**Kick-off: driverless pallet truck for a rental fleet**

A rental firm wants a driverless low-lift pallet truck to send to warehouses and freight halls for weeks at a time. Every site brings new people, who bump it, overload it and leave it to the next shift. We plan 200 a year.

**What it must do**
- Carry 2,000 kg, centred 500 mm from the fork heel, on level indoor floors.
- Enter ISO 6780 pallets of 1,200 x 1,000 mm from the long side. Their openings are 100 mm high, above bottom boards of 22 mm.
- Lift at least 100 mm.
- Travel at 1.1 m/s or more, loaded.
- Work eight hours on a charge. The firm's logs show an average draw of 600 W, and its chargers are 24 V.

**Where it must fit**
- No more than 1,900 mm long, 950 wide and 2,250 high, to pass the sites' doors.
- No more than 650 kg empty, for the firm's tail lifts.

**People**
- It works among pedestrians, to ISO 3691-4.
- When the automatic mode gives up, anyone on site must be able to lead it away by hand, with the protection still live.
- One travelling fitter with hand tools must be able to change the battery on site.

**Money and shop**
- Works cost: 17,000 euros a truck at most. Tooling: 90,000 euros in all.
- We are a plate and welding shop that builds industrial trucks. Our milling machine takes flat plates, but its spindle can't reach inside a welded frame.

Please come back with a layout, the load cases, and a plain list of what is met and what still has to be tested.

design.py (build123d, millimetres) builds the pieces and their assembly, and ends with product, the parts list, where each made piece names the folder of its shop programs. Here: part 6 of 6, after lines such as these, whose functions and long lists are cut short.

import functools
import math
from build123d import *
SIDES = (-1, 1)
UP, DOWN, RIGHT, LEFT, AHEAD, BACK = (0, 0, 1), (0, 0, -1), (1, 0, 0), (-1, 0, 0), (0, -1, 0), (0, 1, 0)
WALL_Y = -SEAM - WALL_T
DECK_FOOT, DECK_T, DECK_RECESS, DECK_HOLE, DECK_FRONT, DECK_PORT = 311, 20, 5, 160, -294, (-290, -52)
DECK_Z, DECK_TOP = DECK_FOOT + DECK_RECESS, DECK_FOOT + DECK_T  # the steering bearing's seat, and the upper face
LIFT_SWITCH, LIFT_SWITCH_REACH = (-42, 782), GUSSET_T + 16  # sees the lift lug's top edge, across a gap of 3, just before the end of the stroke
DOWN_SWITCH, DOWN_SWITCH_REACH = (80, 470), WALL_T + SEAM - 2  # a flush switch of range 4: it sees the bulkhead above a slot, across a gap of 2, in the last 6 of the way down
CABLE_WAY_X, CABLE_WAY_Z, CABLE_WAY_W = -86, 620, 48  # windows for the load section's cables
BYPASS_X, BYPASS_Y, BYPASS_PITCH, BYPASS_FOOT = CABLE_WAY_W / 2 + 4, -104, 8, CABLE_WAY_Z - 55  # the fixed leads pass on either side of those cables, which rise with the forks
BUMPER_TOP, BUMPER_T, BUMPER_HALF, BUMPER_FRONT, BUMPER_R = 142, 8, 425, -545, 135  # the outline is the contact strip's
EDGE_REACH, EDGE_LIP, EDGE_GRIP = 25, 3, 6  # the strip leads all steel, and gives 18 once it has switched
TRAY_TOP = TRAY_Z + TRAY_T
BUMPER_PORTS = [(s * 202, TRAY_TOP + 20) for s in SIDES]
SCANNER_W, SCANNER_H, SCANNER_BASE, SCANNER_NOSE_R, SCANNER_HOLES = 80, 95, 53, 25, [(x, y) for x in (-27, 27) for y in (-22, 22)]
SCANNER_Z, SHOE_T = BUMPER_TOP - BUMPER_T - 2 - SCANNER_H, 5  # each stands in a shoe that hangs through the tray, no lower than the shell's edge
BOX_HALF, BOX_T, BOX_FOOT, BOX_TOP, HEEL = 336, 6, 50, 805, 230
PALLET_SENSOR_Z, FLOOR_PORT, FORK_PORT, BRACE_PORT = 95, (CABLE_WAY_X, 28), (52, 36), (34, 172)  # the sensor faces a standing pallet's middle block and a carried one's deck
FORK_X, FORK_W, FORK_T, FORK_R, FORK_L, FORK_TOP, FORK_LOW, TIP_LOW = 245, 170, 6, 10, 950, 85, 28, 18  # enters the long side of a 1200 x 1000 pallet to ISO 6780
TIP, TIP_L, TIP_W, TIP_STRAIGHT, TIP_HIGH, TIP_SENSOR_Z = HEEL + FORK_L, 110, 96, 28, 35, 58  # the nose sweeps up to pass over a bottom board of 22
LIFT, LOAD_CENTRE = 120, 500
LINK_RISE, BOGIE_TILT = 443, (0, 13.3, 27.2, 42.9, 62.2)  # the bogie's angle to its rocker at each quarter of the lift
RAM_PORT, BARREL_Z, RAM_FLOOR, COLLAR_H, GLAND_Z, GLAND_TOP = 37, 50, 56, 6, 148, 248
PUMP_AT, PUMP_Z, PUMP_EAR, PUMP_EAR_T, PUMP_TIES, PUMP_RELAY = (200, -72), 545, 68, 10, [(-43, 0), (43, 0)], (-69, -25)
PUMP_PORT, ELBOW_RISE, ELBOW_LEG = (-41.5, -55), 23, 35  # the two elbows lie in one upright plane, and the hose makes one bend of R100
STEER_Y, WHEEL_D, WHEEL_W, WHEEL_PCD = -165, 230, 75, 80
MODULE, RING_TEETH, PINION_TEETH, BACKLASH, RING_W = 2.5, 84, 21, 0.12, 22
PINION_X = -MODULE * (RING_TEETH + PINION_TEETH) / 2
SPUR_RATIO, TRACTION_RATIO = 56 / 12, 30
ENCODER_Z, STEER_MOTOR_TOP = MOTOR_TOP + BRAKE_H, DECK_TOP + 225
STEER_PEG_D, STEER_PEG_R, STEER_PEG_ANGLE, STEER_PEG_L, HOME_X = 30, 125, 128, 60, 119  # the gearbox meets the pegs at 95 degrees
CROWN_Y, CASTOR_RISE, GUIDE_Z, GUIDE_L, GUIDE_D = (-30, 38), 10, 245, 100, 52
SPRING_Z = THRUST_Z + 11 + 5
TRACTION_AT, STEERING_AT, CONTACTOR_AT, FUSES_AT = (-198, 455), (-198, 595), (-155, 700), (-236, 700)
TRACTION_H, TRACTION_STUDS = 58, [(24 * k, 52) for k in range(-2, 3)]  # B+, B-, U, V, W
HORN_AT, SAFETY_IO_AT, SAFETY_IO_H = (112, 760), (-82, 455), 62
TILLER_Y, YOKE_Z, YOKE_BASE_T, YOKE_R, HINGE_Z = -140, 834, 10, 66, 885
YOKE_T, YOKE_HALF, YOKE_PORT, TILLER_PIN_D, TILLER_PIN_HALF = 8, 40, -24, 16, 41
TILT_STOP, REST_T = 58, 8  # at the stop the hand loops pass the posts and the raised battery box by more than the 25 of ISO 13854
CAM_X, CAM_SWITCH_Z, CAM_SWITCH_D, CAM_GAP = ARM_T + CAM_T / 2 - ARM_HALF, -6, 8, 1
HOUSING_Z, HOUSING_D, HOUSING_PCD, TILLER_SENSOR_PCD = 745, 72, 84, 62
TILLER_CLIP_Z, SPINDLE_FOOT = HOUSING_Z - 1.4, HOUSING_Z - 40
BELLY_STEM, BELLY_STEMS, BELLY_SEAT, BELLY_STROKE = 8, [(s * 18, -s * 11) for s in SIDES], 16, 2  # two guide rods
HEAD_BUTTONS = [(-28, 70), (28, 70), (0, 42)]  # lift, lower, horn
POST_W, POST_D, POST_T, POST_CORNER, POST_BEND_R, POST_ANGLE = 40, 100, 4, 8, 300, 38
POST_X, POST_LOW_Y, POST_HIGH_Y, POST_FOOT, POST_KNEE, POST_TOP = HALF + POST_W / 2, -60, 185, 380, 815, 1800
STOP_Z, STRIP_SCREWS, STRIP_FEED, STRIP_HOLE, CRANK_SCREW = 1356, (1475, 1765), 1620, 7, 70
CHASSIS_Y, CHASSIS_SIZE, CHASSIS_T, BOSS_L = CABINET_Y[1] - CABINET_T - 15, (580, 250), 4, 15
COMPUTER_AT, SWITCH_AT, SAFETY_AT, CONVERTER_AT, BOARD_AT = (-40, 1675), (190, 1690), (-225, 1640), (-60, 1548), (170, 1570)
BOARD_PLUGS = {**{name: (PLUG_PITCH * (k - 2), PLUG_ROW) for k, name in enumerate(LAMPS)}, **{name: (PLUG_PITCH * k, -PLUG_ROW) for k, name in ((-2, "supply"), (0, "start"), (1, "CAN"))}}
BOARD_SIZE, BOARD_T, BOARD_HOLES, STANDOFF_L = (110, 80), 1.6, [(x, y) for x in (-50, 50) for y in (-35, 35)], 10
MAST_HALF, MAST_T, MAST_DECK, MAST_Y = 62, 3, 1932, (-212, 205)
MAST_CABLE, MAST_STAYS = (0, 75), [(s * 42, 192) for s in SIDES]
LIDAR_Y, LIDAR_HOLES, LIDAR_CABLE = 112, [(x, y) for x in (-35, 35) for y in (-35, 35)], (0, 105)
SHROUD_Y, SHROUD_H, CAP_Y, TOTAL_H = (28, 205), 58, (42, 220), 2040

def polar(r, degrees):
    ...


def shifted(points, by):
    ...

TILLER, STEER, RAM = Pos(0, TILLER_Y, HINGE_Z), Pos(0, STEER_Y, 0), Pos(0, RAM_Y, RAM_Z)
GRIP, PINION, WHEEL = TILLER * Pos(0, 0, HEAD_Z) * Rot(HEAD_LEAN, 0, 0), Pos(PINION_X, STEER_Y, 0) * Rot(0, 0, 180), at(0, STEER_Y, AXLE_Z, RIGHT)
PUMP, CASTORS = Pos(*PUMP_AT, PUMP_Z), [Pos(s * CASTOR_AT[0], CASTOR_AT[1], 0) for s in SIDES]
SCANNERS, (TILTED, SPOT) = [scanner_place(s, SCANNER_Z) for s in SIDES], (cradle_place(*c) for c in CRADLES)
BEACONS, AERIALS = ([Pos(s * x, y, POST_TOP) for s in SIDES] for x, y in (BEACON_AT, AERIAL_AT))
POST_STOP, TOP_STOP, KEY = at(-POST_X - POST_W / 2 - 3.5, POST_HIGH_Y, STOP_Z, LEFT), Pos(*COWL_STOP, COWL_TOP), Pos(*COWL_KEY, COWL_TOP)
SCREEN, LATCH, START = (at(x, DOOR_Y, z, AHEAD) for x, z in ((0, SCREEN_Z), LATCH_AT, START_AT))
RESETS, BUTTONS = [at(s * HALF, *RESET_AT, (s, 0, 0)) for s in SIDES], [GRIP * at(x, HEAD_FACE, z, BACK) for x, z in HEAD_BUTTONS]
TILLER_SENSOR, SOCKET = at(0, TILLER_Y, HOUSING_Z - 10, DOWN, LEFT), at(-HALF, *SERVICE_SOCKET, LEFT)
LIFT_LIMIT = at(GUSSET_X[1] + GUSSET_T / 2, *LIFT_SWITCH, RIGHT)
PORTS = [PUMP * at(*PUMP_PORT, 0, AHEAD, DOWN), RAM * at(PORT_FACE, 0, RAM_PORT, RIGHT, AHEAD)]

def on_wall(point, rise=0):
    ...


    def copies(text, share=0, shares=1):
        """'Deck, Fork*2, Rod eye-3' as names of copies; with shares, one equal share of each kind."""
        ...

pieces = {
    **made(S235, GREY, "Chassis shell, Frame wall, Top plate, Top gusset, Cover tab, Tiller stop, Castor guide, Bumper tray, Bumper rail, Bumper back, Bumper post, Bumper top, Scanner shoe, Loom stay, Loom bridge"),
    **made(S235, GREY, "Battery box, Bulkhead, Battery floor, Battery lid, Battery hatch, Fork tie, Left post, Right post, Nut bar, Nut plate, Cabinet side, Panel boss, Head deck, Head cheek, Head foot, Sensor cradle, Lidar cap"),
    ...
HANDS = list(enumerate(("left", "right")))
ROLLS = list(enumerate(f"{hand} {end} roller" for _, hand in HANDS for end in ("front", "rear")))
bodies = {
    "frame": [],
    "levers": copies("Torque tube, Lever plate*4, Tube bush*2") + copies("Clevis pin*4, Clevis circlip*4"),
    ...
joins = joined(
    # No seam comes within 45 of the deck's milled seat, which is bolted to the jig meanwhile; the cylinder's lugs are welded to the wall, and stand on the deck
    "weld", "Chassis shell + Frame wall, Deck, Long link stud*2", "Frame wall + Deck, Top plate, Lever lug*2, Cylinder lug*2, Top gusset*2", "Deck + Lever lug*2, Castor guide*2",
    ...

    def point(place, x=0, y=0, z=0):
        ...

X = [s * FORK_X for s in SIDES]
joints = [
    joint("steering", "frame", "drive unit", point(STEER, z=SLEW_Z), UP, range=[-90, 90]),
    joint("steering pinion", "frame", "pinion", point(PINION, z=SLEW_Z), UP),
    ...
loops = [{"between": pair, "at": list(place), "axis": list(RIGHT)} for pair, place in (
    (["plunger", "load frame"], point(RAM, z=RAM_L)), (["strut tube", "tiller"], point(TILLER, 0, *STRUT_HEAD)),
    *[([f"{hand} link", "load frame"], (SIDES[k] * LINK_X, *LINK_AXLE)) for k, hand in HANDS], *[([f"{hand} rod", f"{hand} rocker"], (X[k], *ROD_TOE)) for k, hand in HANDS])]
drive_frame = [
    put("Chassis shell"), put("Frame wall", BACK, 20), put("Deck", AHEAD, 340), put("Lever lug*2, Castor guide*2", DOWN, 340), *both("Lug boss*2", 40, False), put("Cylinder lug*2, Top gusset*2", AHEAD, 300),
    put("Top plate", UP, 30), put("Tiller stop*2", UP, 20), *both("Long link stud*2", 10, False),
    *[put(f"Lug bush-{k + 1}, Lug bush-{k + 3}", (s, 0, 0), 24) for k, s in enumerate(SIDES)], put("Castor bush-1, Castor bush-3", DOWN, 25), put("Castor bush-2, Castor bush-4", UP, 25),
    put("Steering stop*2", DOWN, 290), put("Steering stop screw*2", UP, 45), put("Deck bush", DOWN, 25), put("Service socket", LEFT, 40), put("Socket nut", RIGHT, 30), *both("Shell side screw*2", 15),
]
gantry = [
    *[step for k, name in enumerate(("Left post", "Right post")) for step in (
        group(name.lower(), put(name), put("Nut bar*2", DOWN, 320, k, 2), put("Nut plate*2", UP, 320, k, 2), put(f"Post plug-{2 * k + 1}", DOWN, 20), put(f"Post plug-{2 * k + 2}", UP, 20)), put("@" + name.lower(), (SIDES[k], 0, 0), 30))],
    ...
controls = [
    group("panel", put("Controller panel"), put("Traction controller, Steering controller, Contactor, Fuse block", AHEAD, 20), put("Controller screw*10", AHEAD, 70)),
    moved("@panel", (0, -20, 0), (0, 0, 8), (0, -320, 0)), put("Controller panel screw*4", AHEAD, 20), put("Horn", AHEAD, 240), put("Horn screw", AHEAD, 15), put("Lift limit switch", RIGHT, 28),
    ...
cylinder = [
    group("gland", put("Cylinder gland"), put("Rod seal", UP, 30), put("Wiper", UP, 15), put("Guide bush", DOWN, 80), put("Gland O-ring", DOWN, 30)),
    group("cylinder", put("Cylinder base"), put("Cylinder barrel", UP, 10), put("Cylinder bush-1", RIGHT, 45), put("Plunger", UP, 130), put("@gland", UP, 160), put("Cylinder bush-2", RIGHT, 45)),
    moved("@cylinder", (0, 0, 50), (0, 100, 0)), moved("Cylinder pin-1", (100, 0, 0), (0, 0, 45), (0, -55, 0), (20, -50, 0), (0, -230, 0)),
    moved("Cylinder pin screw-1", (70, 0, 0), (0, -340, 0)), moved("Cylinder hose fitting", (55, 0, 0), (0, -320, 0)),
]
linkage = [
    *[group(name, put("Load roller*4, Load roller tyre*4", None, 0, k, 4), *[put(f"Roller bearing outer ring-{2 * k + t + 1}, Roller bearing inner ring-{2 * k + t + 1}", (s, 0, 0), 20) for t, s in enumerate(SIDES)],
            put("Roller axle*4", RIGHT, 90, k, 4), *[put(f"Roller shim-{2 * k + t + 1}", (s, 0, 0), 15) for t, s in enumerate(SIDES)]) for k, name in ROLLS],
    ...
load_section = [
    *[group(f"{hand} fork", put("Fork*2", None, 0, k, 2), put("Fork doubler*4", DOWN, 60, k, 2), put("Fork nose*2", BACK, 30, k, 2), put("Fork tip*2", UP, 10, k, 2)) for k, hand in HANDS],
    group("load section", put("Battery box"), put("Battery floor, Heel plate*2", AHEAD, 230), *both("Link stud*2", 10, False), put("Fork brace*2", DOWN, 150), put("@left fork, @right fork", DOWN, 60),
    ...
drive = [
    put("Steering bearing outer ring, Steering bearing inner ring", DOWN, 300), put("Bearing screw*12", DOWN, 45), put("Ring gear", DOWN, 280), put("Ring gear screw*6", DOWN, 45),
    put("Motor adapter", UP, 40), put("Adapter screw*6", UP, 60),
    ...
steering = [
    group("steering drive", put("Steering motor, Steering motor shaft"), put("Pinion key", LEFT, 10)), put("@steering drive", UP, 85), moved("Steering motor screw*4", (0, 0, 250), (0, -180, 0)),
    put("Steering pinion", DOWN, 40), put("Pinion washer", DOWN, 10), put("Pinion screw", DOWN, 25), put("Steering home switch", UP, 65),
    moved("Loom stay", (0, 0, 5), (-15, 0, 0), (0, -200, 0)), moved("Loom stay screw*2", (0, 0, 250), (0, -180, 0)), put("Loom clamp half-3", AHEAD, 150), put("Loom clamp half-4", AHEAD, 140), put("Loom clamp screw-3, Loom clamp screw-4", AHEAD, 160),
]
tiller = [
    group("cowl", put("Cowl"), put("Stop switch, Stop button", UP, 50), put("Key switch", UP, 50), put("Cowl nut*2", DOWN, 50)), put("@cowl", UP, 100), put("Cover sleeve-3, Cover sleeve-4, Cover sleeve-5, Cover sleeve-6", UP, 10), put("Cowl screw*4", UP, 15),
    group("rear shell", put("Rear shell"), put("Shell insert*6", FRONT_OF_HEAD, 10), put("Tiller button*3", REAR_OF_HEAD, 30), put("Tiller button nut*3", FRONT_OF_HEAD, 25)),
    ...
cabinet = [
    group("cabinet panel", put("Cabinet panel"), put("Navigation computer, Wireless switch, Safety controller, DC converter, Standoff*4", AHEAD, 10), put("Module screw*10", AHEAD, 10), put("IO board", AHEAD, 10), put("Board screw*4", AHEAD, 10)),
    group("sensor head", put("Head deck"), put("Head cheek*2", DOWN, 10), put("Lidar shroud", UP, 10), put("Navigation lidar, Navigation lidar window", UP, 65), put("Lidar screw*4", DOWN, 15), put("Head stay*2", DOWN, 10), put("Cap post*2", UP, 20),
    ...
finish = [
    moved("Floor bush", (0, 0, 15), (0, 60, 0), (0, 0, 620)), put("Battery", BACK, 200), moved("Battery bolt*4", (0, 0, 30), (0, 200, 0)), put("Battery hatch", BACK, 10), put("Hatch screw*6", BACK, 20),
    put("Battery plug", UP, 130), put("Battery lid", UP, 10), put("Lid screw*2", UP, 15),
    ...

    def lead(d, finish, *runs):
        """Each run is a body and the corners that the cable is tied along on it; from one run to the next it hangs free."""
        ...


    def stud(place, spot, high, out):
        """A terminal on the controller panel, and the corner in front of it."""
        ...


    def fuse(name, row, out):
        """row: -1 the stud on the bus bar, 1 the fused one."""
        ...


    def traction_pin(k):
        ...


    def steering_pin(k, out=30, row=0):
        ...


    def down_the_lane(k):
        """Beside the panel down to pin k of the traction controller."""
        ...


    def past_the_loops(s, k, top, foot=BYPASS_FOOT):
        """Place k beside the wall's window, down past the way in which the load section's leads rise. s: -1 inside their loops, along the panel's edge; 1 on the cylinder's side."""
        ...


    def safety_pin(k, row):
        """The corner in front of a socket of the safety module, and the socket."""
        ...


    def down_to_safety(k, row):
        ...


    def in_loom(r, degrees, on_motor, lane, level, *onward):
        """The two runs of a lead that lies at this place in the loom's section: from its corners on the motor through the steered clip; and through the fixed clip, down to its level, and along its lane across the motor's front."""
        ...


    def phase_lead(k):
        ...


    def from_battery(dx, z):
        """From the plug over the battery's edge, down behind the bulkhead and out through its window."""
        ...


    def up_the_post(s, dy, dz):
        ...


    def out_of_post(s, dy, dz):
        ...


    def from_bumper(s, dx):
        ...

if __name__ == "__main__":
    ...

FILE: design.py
    def into(place, spot, high, out=28):
        """The corner in front of a socket on the cabinet's panel, and the socket."""
        x, z = shifted([spot], place)[0]
        return (x, CHASSIS_Y - CHASSIS_T - high - out, z), (x, CHASSIS_Y - CHASSIS_T - high, z)

    def guard(k, row):
        return into(SAFETY_AT, (14 * k - 35, 36 * row), 104)

    def board(name):
        return into(BOARD_AT, BOARD_PLUGS[name], STANDOFF_L + BOARD_T + 9, 41)

    def converter(k):
        return into(CONVERTER_AT, (10 * k - 20, 0), 38, 40)

    def ethernet(k):
        return into(SWITCH_AT, (18 * k - 36, -20), 42, 36)

    def under_computer(x):
        return (COMPUTER_AT[0] + x, 190, COMPUTER_AT[1] - 90), (COMPUTER_AT[0] + x, 190, COMPUTER_AT[1] - 64)

    def head(*corners):
        return [point(GRIP, *c) for c in corners]

    def yoke(*corners):
        return [point(TILLER, *c) for c in corners]

    RED_WIRE, WIRE, SIGNAL, NET, MOTOR_WIRE = "red rubber", "black rubber", "grey rubber", "green rubber", "orange rubber"
    PUMP_TOP, CROSS_Y, HOSE_END = PUMP_Z + 179, -195, polar(1, 45)
    B_PLUS, B_MINUS, *PHASES = (stud(TRACTION_AT, spot, TRACTION_H + 10, 45 if k < 2 else 11) for k, spot in enumerate(TRACTION_STUDS))
    LINE_IN, LINE_OUT = (stud(CONTACTOR_AT, (x, 18), 66, out) for x, out in ((-14, 45), (14, 38)))
    # Supply rails
    #   24 V power: battery (280 Ah, 300 A peak) > plug > 250 A fuse > line contactor (400 A) > traction controller (250 A, 35 mm2). Every minus lead returns to that controller's B- stud, and from it to the battery.
    #   24 V pump: line contactor > 150 A fuse > start relay > pump motor (90 A, 16 mm2).
    #   24 V steering: line contactor > 40 A fuse > steering controller (6 mm2) > steering motor (25 A) and its absolute encoder; the home switch and the tiller's encoder are its inputs.
    #   24 V control: 15 A fuse > key switch > traction controller's logic and horn (3 A), and up the left post > DC converter (8 A) > computer with screen, Ethernet switch with lidars, safety controller with scanners, I/O board (2 A).
    #   24 V coils: safety controller > trunk lead down the left post > safety module > two-pole outputs for brake (1 A), lowering valve (1 A), pump relay (0.5 A) and line contactor (0.5 A). They have no other supply.
    #   Charging: through the battery's own socket, which its management board keeps dead until the charger answers on CAN.
    #   Traction controller: U, V, W to the traction motor (25 mm2); horn output; inputs for motor encoder, lift limit, forks-down switch and pallet sensor. It asks the safety module for each coil.
    #   Safety inputs: the controller reads both stop buttons, the resets, both scanners and the contact strip's resistor; its module reads the key's mode, tiller switch, encoder, steering angle and fork tip sensors.
    #   Safe stop: the module takes the torque off both controllers, opens the contactor, whose mirror contact it checks, and cuts brake, valve and pump relay; so the brake closes even if the contactor has welded.
    #   By hand: with the key at hand and the tiller in its driving band, fields, strip, belly switch and stop buttons all stay live, and the module's speed monitor holds the truck to 0.3 m/s.
    #     While a field is broken, as it is by whoever leads the short tiller, the limit is a creep of 0.1 m/s: laden, with 0.1 s to respond, it stops in 14 mm, within the 18 that the strip gives. Faster is a safe stop.
    #   CAN links battery, both controllers, tiller head, service socket, I/O board and computer. The I/O board drives beacons, light strips and spot lamp. There is no fan.
    #   Each signal, coil and lamp lead is one sheathed cable with all of its cores; lugs, plugs and ties aren't drawn
    #   The drive unit's loom is fine-stranded cable, 275 long from clamp to clamp: they lie 233 apart straight ahead and 226 at either lock.
    #   The door's two leads hang in an upright loop 350 long beside its hinges. The tiller's lead is left untied over the 120 above its hinge.
    cables = [
        lead(11, RED_WIRE, from_battery(-14, CABLE_WAY_Z + 16), ("frame", *fuse("main", -1, 45)[::-1])),
        lead(11, WIRE, from_battery(-1, CABLE_WAY_Z - 16), ("frame", (-190, -175, 665), (B_MINUS[1][0], -175, 665), *B_MINUS[::-1])),
        lead(5, SIGNAL, from_battery(12, CABLE_WAY_Z), ("frame", (-175, -112, 660), (-175, -90, 660), (-175, -90, 625), *steering_pin(5, 18, 1)[::-1])),
        lead(11, RED_WIRE, ("frame", *fuse("main", 1, 75), *LINE_IN[::-1])),
        lead(9, RED_WIRE, ("frame", *stud(CONTACTOR_AT, (14, 18), 66, 30), *fuse("pump", -1, 60)[::-1])),
        lead(11, RED_WIRE, ("frame", *LINE_OUT, (B_PLUS[1][0], B_PLUS[1][1], 595), *B_PLUS[::-1])),
        *[phase_lead(k) for k in range(3)],
        lead(5, WIRE, *in_loom(8.4, 306, [(-49, 5, ENCODER_Z + 3)], -248, 485, (-80, -248, 485), (-80, -135, 485), *safety_pin(4, 1))),
        lead(5, NET, *in_loom(8.4, 270, [(x, 0, ENCODER_Z + 9) for x in (-29, -47)], -255, 485, (-87, -255, 485), (-87, -135, 485), *safety_pin(3, 1))),
        lead(5, NET, *in_loom(8.4, 234, [(x, -5, ENCODER_Z + 9) for x in (-28.5, -47)], -262, 485, (-210, -262, 485), *traction_pin(1))),
        lead(7, RED_WIRE, ("frame", *fuse("steering", 1, 45), *steering_pin(0, 31, 1)[::-1])),
        lead(7, WIRE, ("frame", *stud(TRACTION_AT, TRACTION_STUDS[1], TRACTION_H + 10, 25), *steering_pin(0, 43, -1)[::-1])),
        lead(4, SIGNAL, ("frame", *steering_pin(5, 40, -1), *down_the_lane(13))),
        lead(7, MOTOR_WIRE, ("frame", *steering_pin(1, 103), (PINION_X - 8, STEER_Y - 10, STEERING_AT[1]), (PINION_X - 8, STEER_Y - 10, STEER_MOTOR_TOP))),
        lead(5, NET, ("frame", *steering_pin(3, 83), (PINION_X + 8, STEER_Y + 10, STEERING_AT[1]), (PINION_X + 8, STEER_Y + 10, STEER_MOTOR_TOP))),
        lead(4, SIGNAL, ("frame", (HOME_X, STEER_Y, DECK_TOP + 13), (HOME_X, STEER_Y, 400), (100, -255, 400), (-190, -255, 400), (-190, -150, 560), *steering_pin(2, 45)[::-1])),
        lead(5, NET, ("frame", (-25, TILLER_Y, HOUSING_Z - 24), (-65, TILLER_Y, HOUSING_Z - 24), (-80, TILLER_Y, 780), *past_the_loops(-1, 2, 780, 610), *steering_pin(4, 24)[::-1])),
        lead(8, RED_WIRE, ("frame", *fuse("pump", 1, 112), (-141, CROSS_Y + 5, 738), (-80, CROSS_Y, 768), (PUMP_AT[0] + PUMP_RELAY[0], CROSS_Y, 768), point(PUMP, *PUMP_RELAY, 768 - PUMP_Z), point(PUMP, *PUMP_RELAY, 164))),
        lead(4, WIRE, ("frame", point(PUMP, *PUMP_RELAY, 100), point(PUMP, *PUMP_RELAY, 70), (125, -200, 580), (105, -260, 422), (-89, -260, 422), *safety_pin(1, -1))),
        lead(8, WIRE, ("frame", B_MINUS[0], (B_MINUS[0][0], CROSS_Y, B_MINUS[0][2]), (B_MINUS[0][0], CROSS_Y, 690), (-80, CROSS_Y, 755), (PUMP_AT[0] + 25, CROSS_Y, 755), (PUMP_AT[0] + 25, PUMP_AT[1] - 25, 755),
                       (PUMP_AT[0] + 25, PUMP_AT[1] - 25, PUMP_TOP))),
        lead(4, WIRE, ("frame", point(PUMP, 20, -97, 0), point(PUMP, 20, -114, 0), point(PUMP, 20, -114, 410 - PUMP_Z), (150, PUMP_AT[1] - 114, 410), (110, -250, 410), (-82, -250, 410), *safety_pin(2, -1))),
        lead(12, "black rubber", ("frame", *[point(PORTS[0], ELBOW_LEG + run, 0, ELBOW_RISE) for run in (0, 15)]), ("cylinder", *[point(PORTS[1], HOSE_END[0] * (ELBOW_LEG + run), 0, ELBOW_RISE + HOSE_END[1] * (ELBOW_LEG + run)) for run in (12, 0)])),
        lead(4, SIGNAL, ("frame", point(on_wall(DOWN_SWITCH, 28)), point(on_wall(DOWN_SWITCH, 60)), (100, -130, 470), (100, -265, 434), (-205, -265, 434), *traction_pin(14))),
        lead(4, SIGNAL, ("frame", point(LIFT_LIMIT, z=21), (105, *LIFT_SWITCH), (105, CROSS_Y, 780), (CABLE_WAY_X + BYPASS_X, CROSS_Y, 780), *past_the_loops(1, 1, 710), *down_the_lane(2))),
        lead(4, WIRE, ("frame", (HORN_AT[0], WALL_Y - 33, HORN_AT[1] - 48), (HORN_AT[0], CROSS_Y, HORN_AT[1] - 48), (60, CROSS_Y, 745), (CABLE_WAY_X + BYPASS_X, CROSS_Y, 745), *past_the_loops(1, 0, 685), *down_the_lane(3))),
        lead(5, SIGNAL, ("frame", point(SOCKET, z=-30), point(SOCKET, z=-50), (*DECK_PORT, 385), (DECK_PORT[0], -112, 395), *traction_pin(8))),
        lead(5, SIGNAL, ("tiller", *head((12, -10, 142), (12, -10, 40)), *yoke((17, -14, 120))), ("yoke", *yoke((17, -14, -4), (17, -14, -8), (1, -2.5, -36), (1, -2.5, SPINDLE_FOOT - HINGE_Z - 4))), ("frame", (-50, -125, 675), (-68, -121, 675), (-68, -115, BYPASS_FOOT), *down_the_lane(5))),
        lead(4, SIGNAL, ("yoke", *yoke((CAM_X, 58.5, CAM_SWITCH_Z), (CAM_X, 75, CAM_SWITCH_Z), (0, 75, YOKE_PORT), (-1, 2.5, -24), (-1, 2.5, SPINDLE_FOOT - HINGE_Z - 4))), ("frame", (-50, -120, 682), (-64, -116, 682), (-64, -109, BYPASS_FOOT), *down_to_safety(2, 1))),
        *[lead(3, SIGNAL, ("tiller", *head((x, 26, z), (x, 13.5, z), (x / 2, 13.5, 110), (x / 2, 13.5, 142)))) for x, z in HEAD_BUTTONS],
        *[lead(5, SIGNAL, ("load frame", *start, (CABLE_WAY_X + 6 * k, FLOOR_PORT[1], 172), (CABLE_WAY_X + 6 * k, FLOOR_PORT[1], CABLE_WAY_Z - 46), (CABLE_WAY_X + 6 * k, -85, CABLE_WAY_Z - 46)),
               ("frame", (-185 - 6 * k, -150, 630), (-215 - 6 * k, -150, 630), *([(-215 - 6 * k, -150, 575), (-100 + 6 * k, -125, 575), *down_to_safety((k + 1) // 2, 0)] if k else [(-215, -150, 450), *traction_pin(10)])))
          for k, start in (*[(s, [(x, TIP - 44, TIP_SENSOR_Z), (x, TIP - 58, TIP_SENSOR_Z), (x - s * 40, TIP - 82, 72), (x - s * 64, TIP - 125, 73), (x - s * 64, 130, 73), (x - s * 52, 75, 62), (x - s * 52, 36, 62), (x - s * 52, 36, 172)]) for s, x in zip(SIDES, X)],
                           (0, [(0, HEEL - 42, PALLET_SENSOR_Z), (0, 168, PALLET_SENSOR_Z), (0, 168, 172)]))],
        lead(5, RED_WIRE, ("frame", fuse("control", 1, 0)[0], point(KEY, 0, 0, -94), point(KEY, z=-47))),
        lead(4, RED_WIRE, ("frame", point(KEY, 6, 0, -47), point(KEY, 6, 0, -68), *past_the_loops(-1, 3, 750), *down_the_lane(15))),
        lead(4, WIRE, ("frame", *stud(TRACTION_AT, TRACTION_STUDS[1], TRACTION_H + 10, 16), (-286, -106, 540), (-286, -92, 660), *up_the_post(-1, 0, 0), (-150, 140, 1548), *into(CONVERTER_AT, (-15, -3), 38, 32))),
        lead(6, RED_WIRE, ("frame", point(KEY, -5, 0, -47), point(KEY, -5, 0, -75), *up_the_post(-1, -6, 4), (-150, 140, 1560), *converter(0))),
        lead(6, NET, ("frame", *traction_pin(12)[::-1], (-296, -112, 440), (-296, -100, 660), *up_the_post(-1, 6, 4), *under_computer(-85))),
        lead(6, WIRE, ("frame", *down_to_safety(0, 1)[::-1], *past_the_loops(-1, 6, 770)[::-1], (-280, -56, 770), *up_the_post(-1, -5, -5), (-292, 70, 1565), *guard(0, -1))),
        lead(5, WIRE, ("frame", *stud(CONTACTOR_AT, (6, -22), 64, 26), *past_the_loops(-1, 1, 655), *down_to_safety(1, 1))),
        lead(5, SIGNAL, ("frame", *safety_pin(0, -1)[::-1], *traction_pin(6))),
        lead(4, SIGNAL, ("frame", *steering_pin(4, 32, 1), *past_the_loops(-1, 0, 599), *down_to_safety(2, 0))),
        lead(4, SIGNAL, ("frame", point(KEY, 0, 6, -47), point(KEY, 0, 6, -62), *past_the_loops(-1, 4, 760), *down_to_safety(3, 0))),
        *[lead(6, NET, ("frame", *[point(place, -s * (SCANNER_W / 2 + run), 25, BUMPER_PORTS[1][1] - SCANNER_Z) for run in (0, 15)], (s * (BUMPER_PORTS[1][0] + 2), -406, TRAY_TOP + 20),
                        *from_bumper(s, 2), *up_the_post(s, 5, -5), (s * 275, 85, 1585), *guard(2 + s, -1))) for s, place in zip(SIDES, SCANNERS)],
        lead(4, SIGNAL, ("frame", *[(BUMPER_PORTS[1][0] - 3.2, y, z) for y, z in ((BUMPER_FRONT + EDGE_REACH + EDGE_GRIP, 131.5), (-400, 131.5), (-400, TRAY_TOP + 20))], *from_bumper(1, -3.2), *up_the_post(1, -5, -5), (268, 80, 1592), *guard(4, -1))),
        lead(5, WIRE, ("frame", point(TOP_STOP, z=-47), point(TOP_STOP, z=-75), (270, -130, 735), *up_the_post(1, -4, 5), (262, 80, 1660), *guard(4, 1))),
        lead(4, WIRE, ("frame", point(POST_STOP, 0, 0, -28), (-POST_X + 11, POST_HIGH_Y + 14, STOP_Z + 14), (-POST_X - 2, POST_HIGH_Y, STOP_Z + 90), *out_of_post(-1, 0, -9), (-290, 85, 1640), *guard(0, 1))),
        *[lead(4, WIRE, ("frame", (s * POST_X, POST_HIGH_Y - POST_D / 2, STRIP_FEED), (s * POST_X, POST_HIGH_Y, STRIP_FEED), *out_of_post(s, 0, 9), (s * 270, 120, 1575), *board(f"{hand} strip"))) for s, (_, hand) in zip(SIDES, HANDS)],
        *[lead(4, WIRE, ("frame", point(place, z=-20), point(place, z=-38), (point(place)[0], 100, 1755), (BOARD_AT[0] + s * 30, 100, 1740), *board(f"{hand} beacon"))) for s, (_, hand), place in zip(SIDES, HANDS, BEACONS)],
        *[lead(3, WIRE, ("frame", point(place, z=-14), point(place, z=-34), (SWITCH_AT[0] + s * 30, 196, 1760), (SWITCH_AT[0] + s * 30, 196, SWITCH_AT[1] + 41))) for s, place in zip(SIDES, AERIALS)],
        lead(7, NET, ("frame", (*LIDAR_CABLE, MAST_DECK + 2), (*LIDAR_CABLE, 1890), (0, MAST_CABLE[1] + 6, 1830), (0, MAST_CABLE[1] + 6, 1750), *ethernet(0))),
        lead(6, NET, ("frame", point(TILTED), point(TILTED, z=-45), (-6, 55, 1895), (-5, MAST_CABLE[1] - 4, 1830), (-5, MAST_CABLE[1] - 4, 1740), *ethernet(1))),
        lead(4, WIRE, ("frame", point(SPOT), point(SPOT, z=-50), (5, MAST_CABLE[1] - 4, 1850), (5, MAST_CABLE[1] - 4, 1730), *board("spot lamp"))),
        lead(7, WIRE, ("door", point(SCREEN, -150, -70, -40), point(SCREEN, -150, -70, -75), (-213, 18, 1738), (-235, 40, 1738)), ("frame", (-255, 50, 1480), (-200, 50, 1480), (-135, 150, 1500), (-135, 150, 1585), *under_computer(-60))),
        lead(4, SIGNAL, ("door", point(START, z=-24), point(START, z=-52), (-205, 60, 1512), (-223, 16, 1730), (-241, 34, 1730)), ("frame", (-255, 42, 1480), (-190, 42, 1480), (120, 130, 1485), *board("start"))),
        *[lead(4, SIGNAL, ("frame", point(place, z=-24), point(place, z=-60), (s * 262, 75, 1650), *guard(2 + s, 1))) for s, place in zip(SIDES, RESETS)],
        lead(5, NET, ("frame", *guard(5, 1)[::-1], (-150, 82, 1700), (150, 120, 1700), *ethernet(3))),
        lead(5, RED_WIRE, ("frame", *converter(1)[::-1], (-170, 90, 1590), *guard(2, -1))),
        lead(5, RED_WIRE, ("frame", *converter(2)[::-1], (-10, 136, 1585), *under_computer(30))),
        lead(5, RED_WIRE, ("frame", *converter(3)[::-1], *board("supply"))),
        lead(5, RED_WIRE, ("frame", *converter(4)[::-1], (100, 130, 1640), *ethernet(4))),
        lead(5, NET, ("frame", *under_computer(70)[::-1], (80, 150, 1570), *board("CAN"))),
        lead(6, NET, ("frame", *under_computer(88)[::-1], (95, 150, 1590), (120, 130, 1650), *ethernet(2))),
    ]

    def lifted(steps):
        return [{"move": {"lift": LIFT * k / 4, **{f"{hand} bogie": tilt for _, hand in HANDS}}, "seconds": 0.35, "steady": True} for k, tilt in ((k, BOGIE_TILT[k]) for k in steps)]

    product = {
        "name": "Autonomous pallet truck", "yearly": 200, "pieces": pieces, "bodies": bodies, "joins": joins, "joints": joints, "loops": loops,
        "couples": [
            {"follows": "steering pinion", "drive": "steering", "ratio": -RING_TEETH / PINION_TEETH, "between": copies("Steering pinion, Ring gear")},
            {"follows": "lay shaft", "drive": "traction", "ratio": -TRACTION_RATIO / SPUR_RATIO, "between": copies("Gearbox lay shaft, Gearbox output"), "unit": True},
            {"follows": "traction rotor", "drive": "lay shaft", "ratio": -SPUR_RATIO, "between": copies("Gearbox input, Gearbox lay shaft"), "unit": True},
        ],

        "stops": [{"joint": name, "at": value, "between": copies(pair)} for name, value, pair in (
            ("lift", 0, "Plunger, Cylinder base"), ("lift", LIFT, "Plunger, Cylinder gland"), ("tiller tilt", 0, "Tiller arm, Yoke back"), ("tiller tilt", TILT_STOP, "Tiller arm, Arm rest-1"),
            ("tiller turn", 90, "Yoke base, Tiller stop-1"), ("tiller turn", -90, "Yoke base, Tiller stop-2"), ("belly switch", BELLY_STROKE, "Belly switch plunger, Accelerator"))],
        "springs": [{"copy": f"Castor spring-{k + 1}", "from": [f"{hand} spring seat", point(CASTORS[k], z=SPRING_Z)], "to": ["frame", point(CASTORS[k], z=GUIDE_Z)]} for k, hand in HANDS],
        "drives": [
            {"joint": "traction", "by": copies("Traction motor stator, Traction motor rotor"), "rated": 108, "peak": 300, "speed": 640, "brake": True},
            {"joint": "steering", "by": copies("Steering motor, Steering motor shaft"), "rated": 200, "peak": 400, "speed": 90},
            {"joint": "lift", "by": copies("Cylinder barrel, Plunger"), "rated": 25000, "peak": 26000, "speed": 35, "brake": True},  # the power unit's check and lowering valves hold the load, not a brake
        ],
        "tools": [{"on": f"Fork-{k + 1}", "at": [X[k], HEEL + LOAD_CENTRE, FORK_TOP], "payload_kg": 1000} for k, _ in HANDS],
        "carries": [{"on": copies("Fork*2"), "newtons": 19620}],
        "rolls": {"along": list(AHEAD), "driven_by": "traction", "wheels": [["traction", "Drive tyre-1"], *[[name, f"Load roller tyre-{k + 1}"] for k, name in ROLLS], *[[f"{hand} castor wheel", f"Castor tyre-{k + 1}"] for k, hand in HANDS]]},
        "cables": cables,
        "order": [*drive_frame, *gantry, *controls, *drive, *cylinder, *steering, *linkage, *load_section, *tiller, *cabinet, *finish],
        "show": [{"move": {"traction": -240}, "seconds": 1.2}, *lifted((1, 2, 3, 4)), {"move": {"traction": 0}, "seconds": 1.2}, {"move": {"steering": 60, "tiller turn": 60, "tiller tilt": 38}, "seconds": 0.8},
                 {"move": {"steering": 0, "tiller turn": 0, "tiller tilt": 0}, "seconds": 0.8}, *lifted((3, 2, 1, 0))],
        "spec": {"grams": 593000, "loads": [{"in": "Cylinder barrel-1", "bar": 210}], "volts": 24, "watts": 600, "run_hours": 8, "size": [TIP - BUMPER_FRONT, None, TOTAL_H],
                 "flows": [{"of": "oil", "bar": 210, "in": point(PORTS[1], z=12), "out": point(RAM, z=RAM_FLOOR - 2), "bore": 6}]},
    }
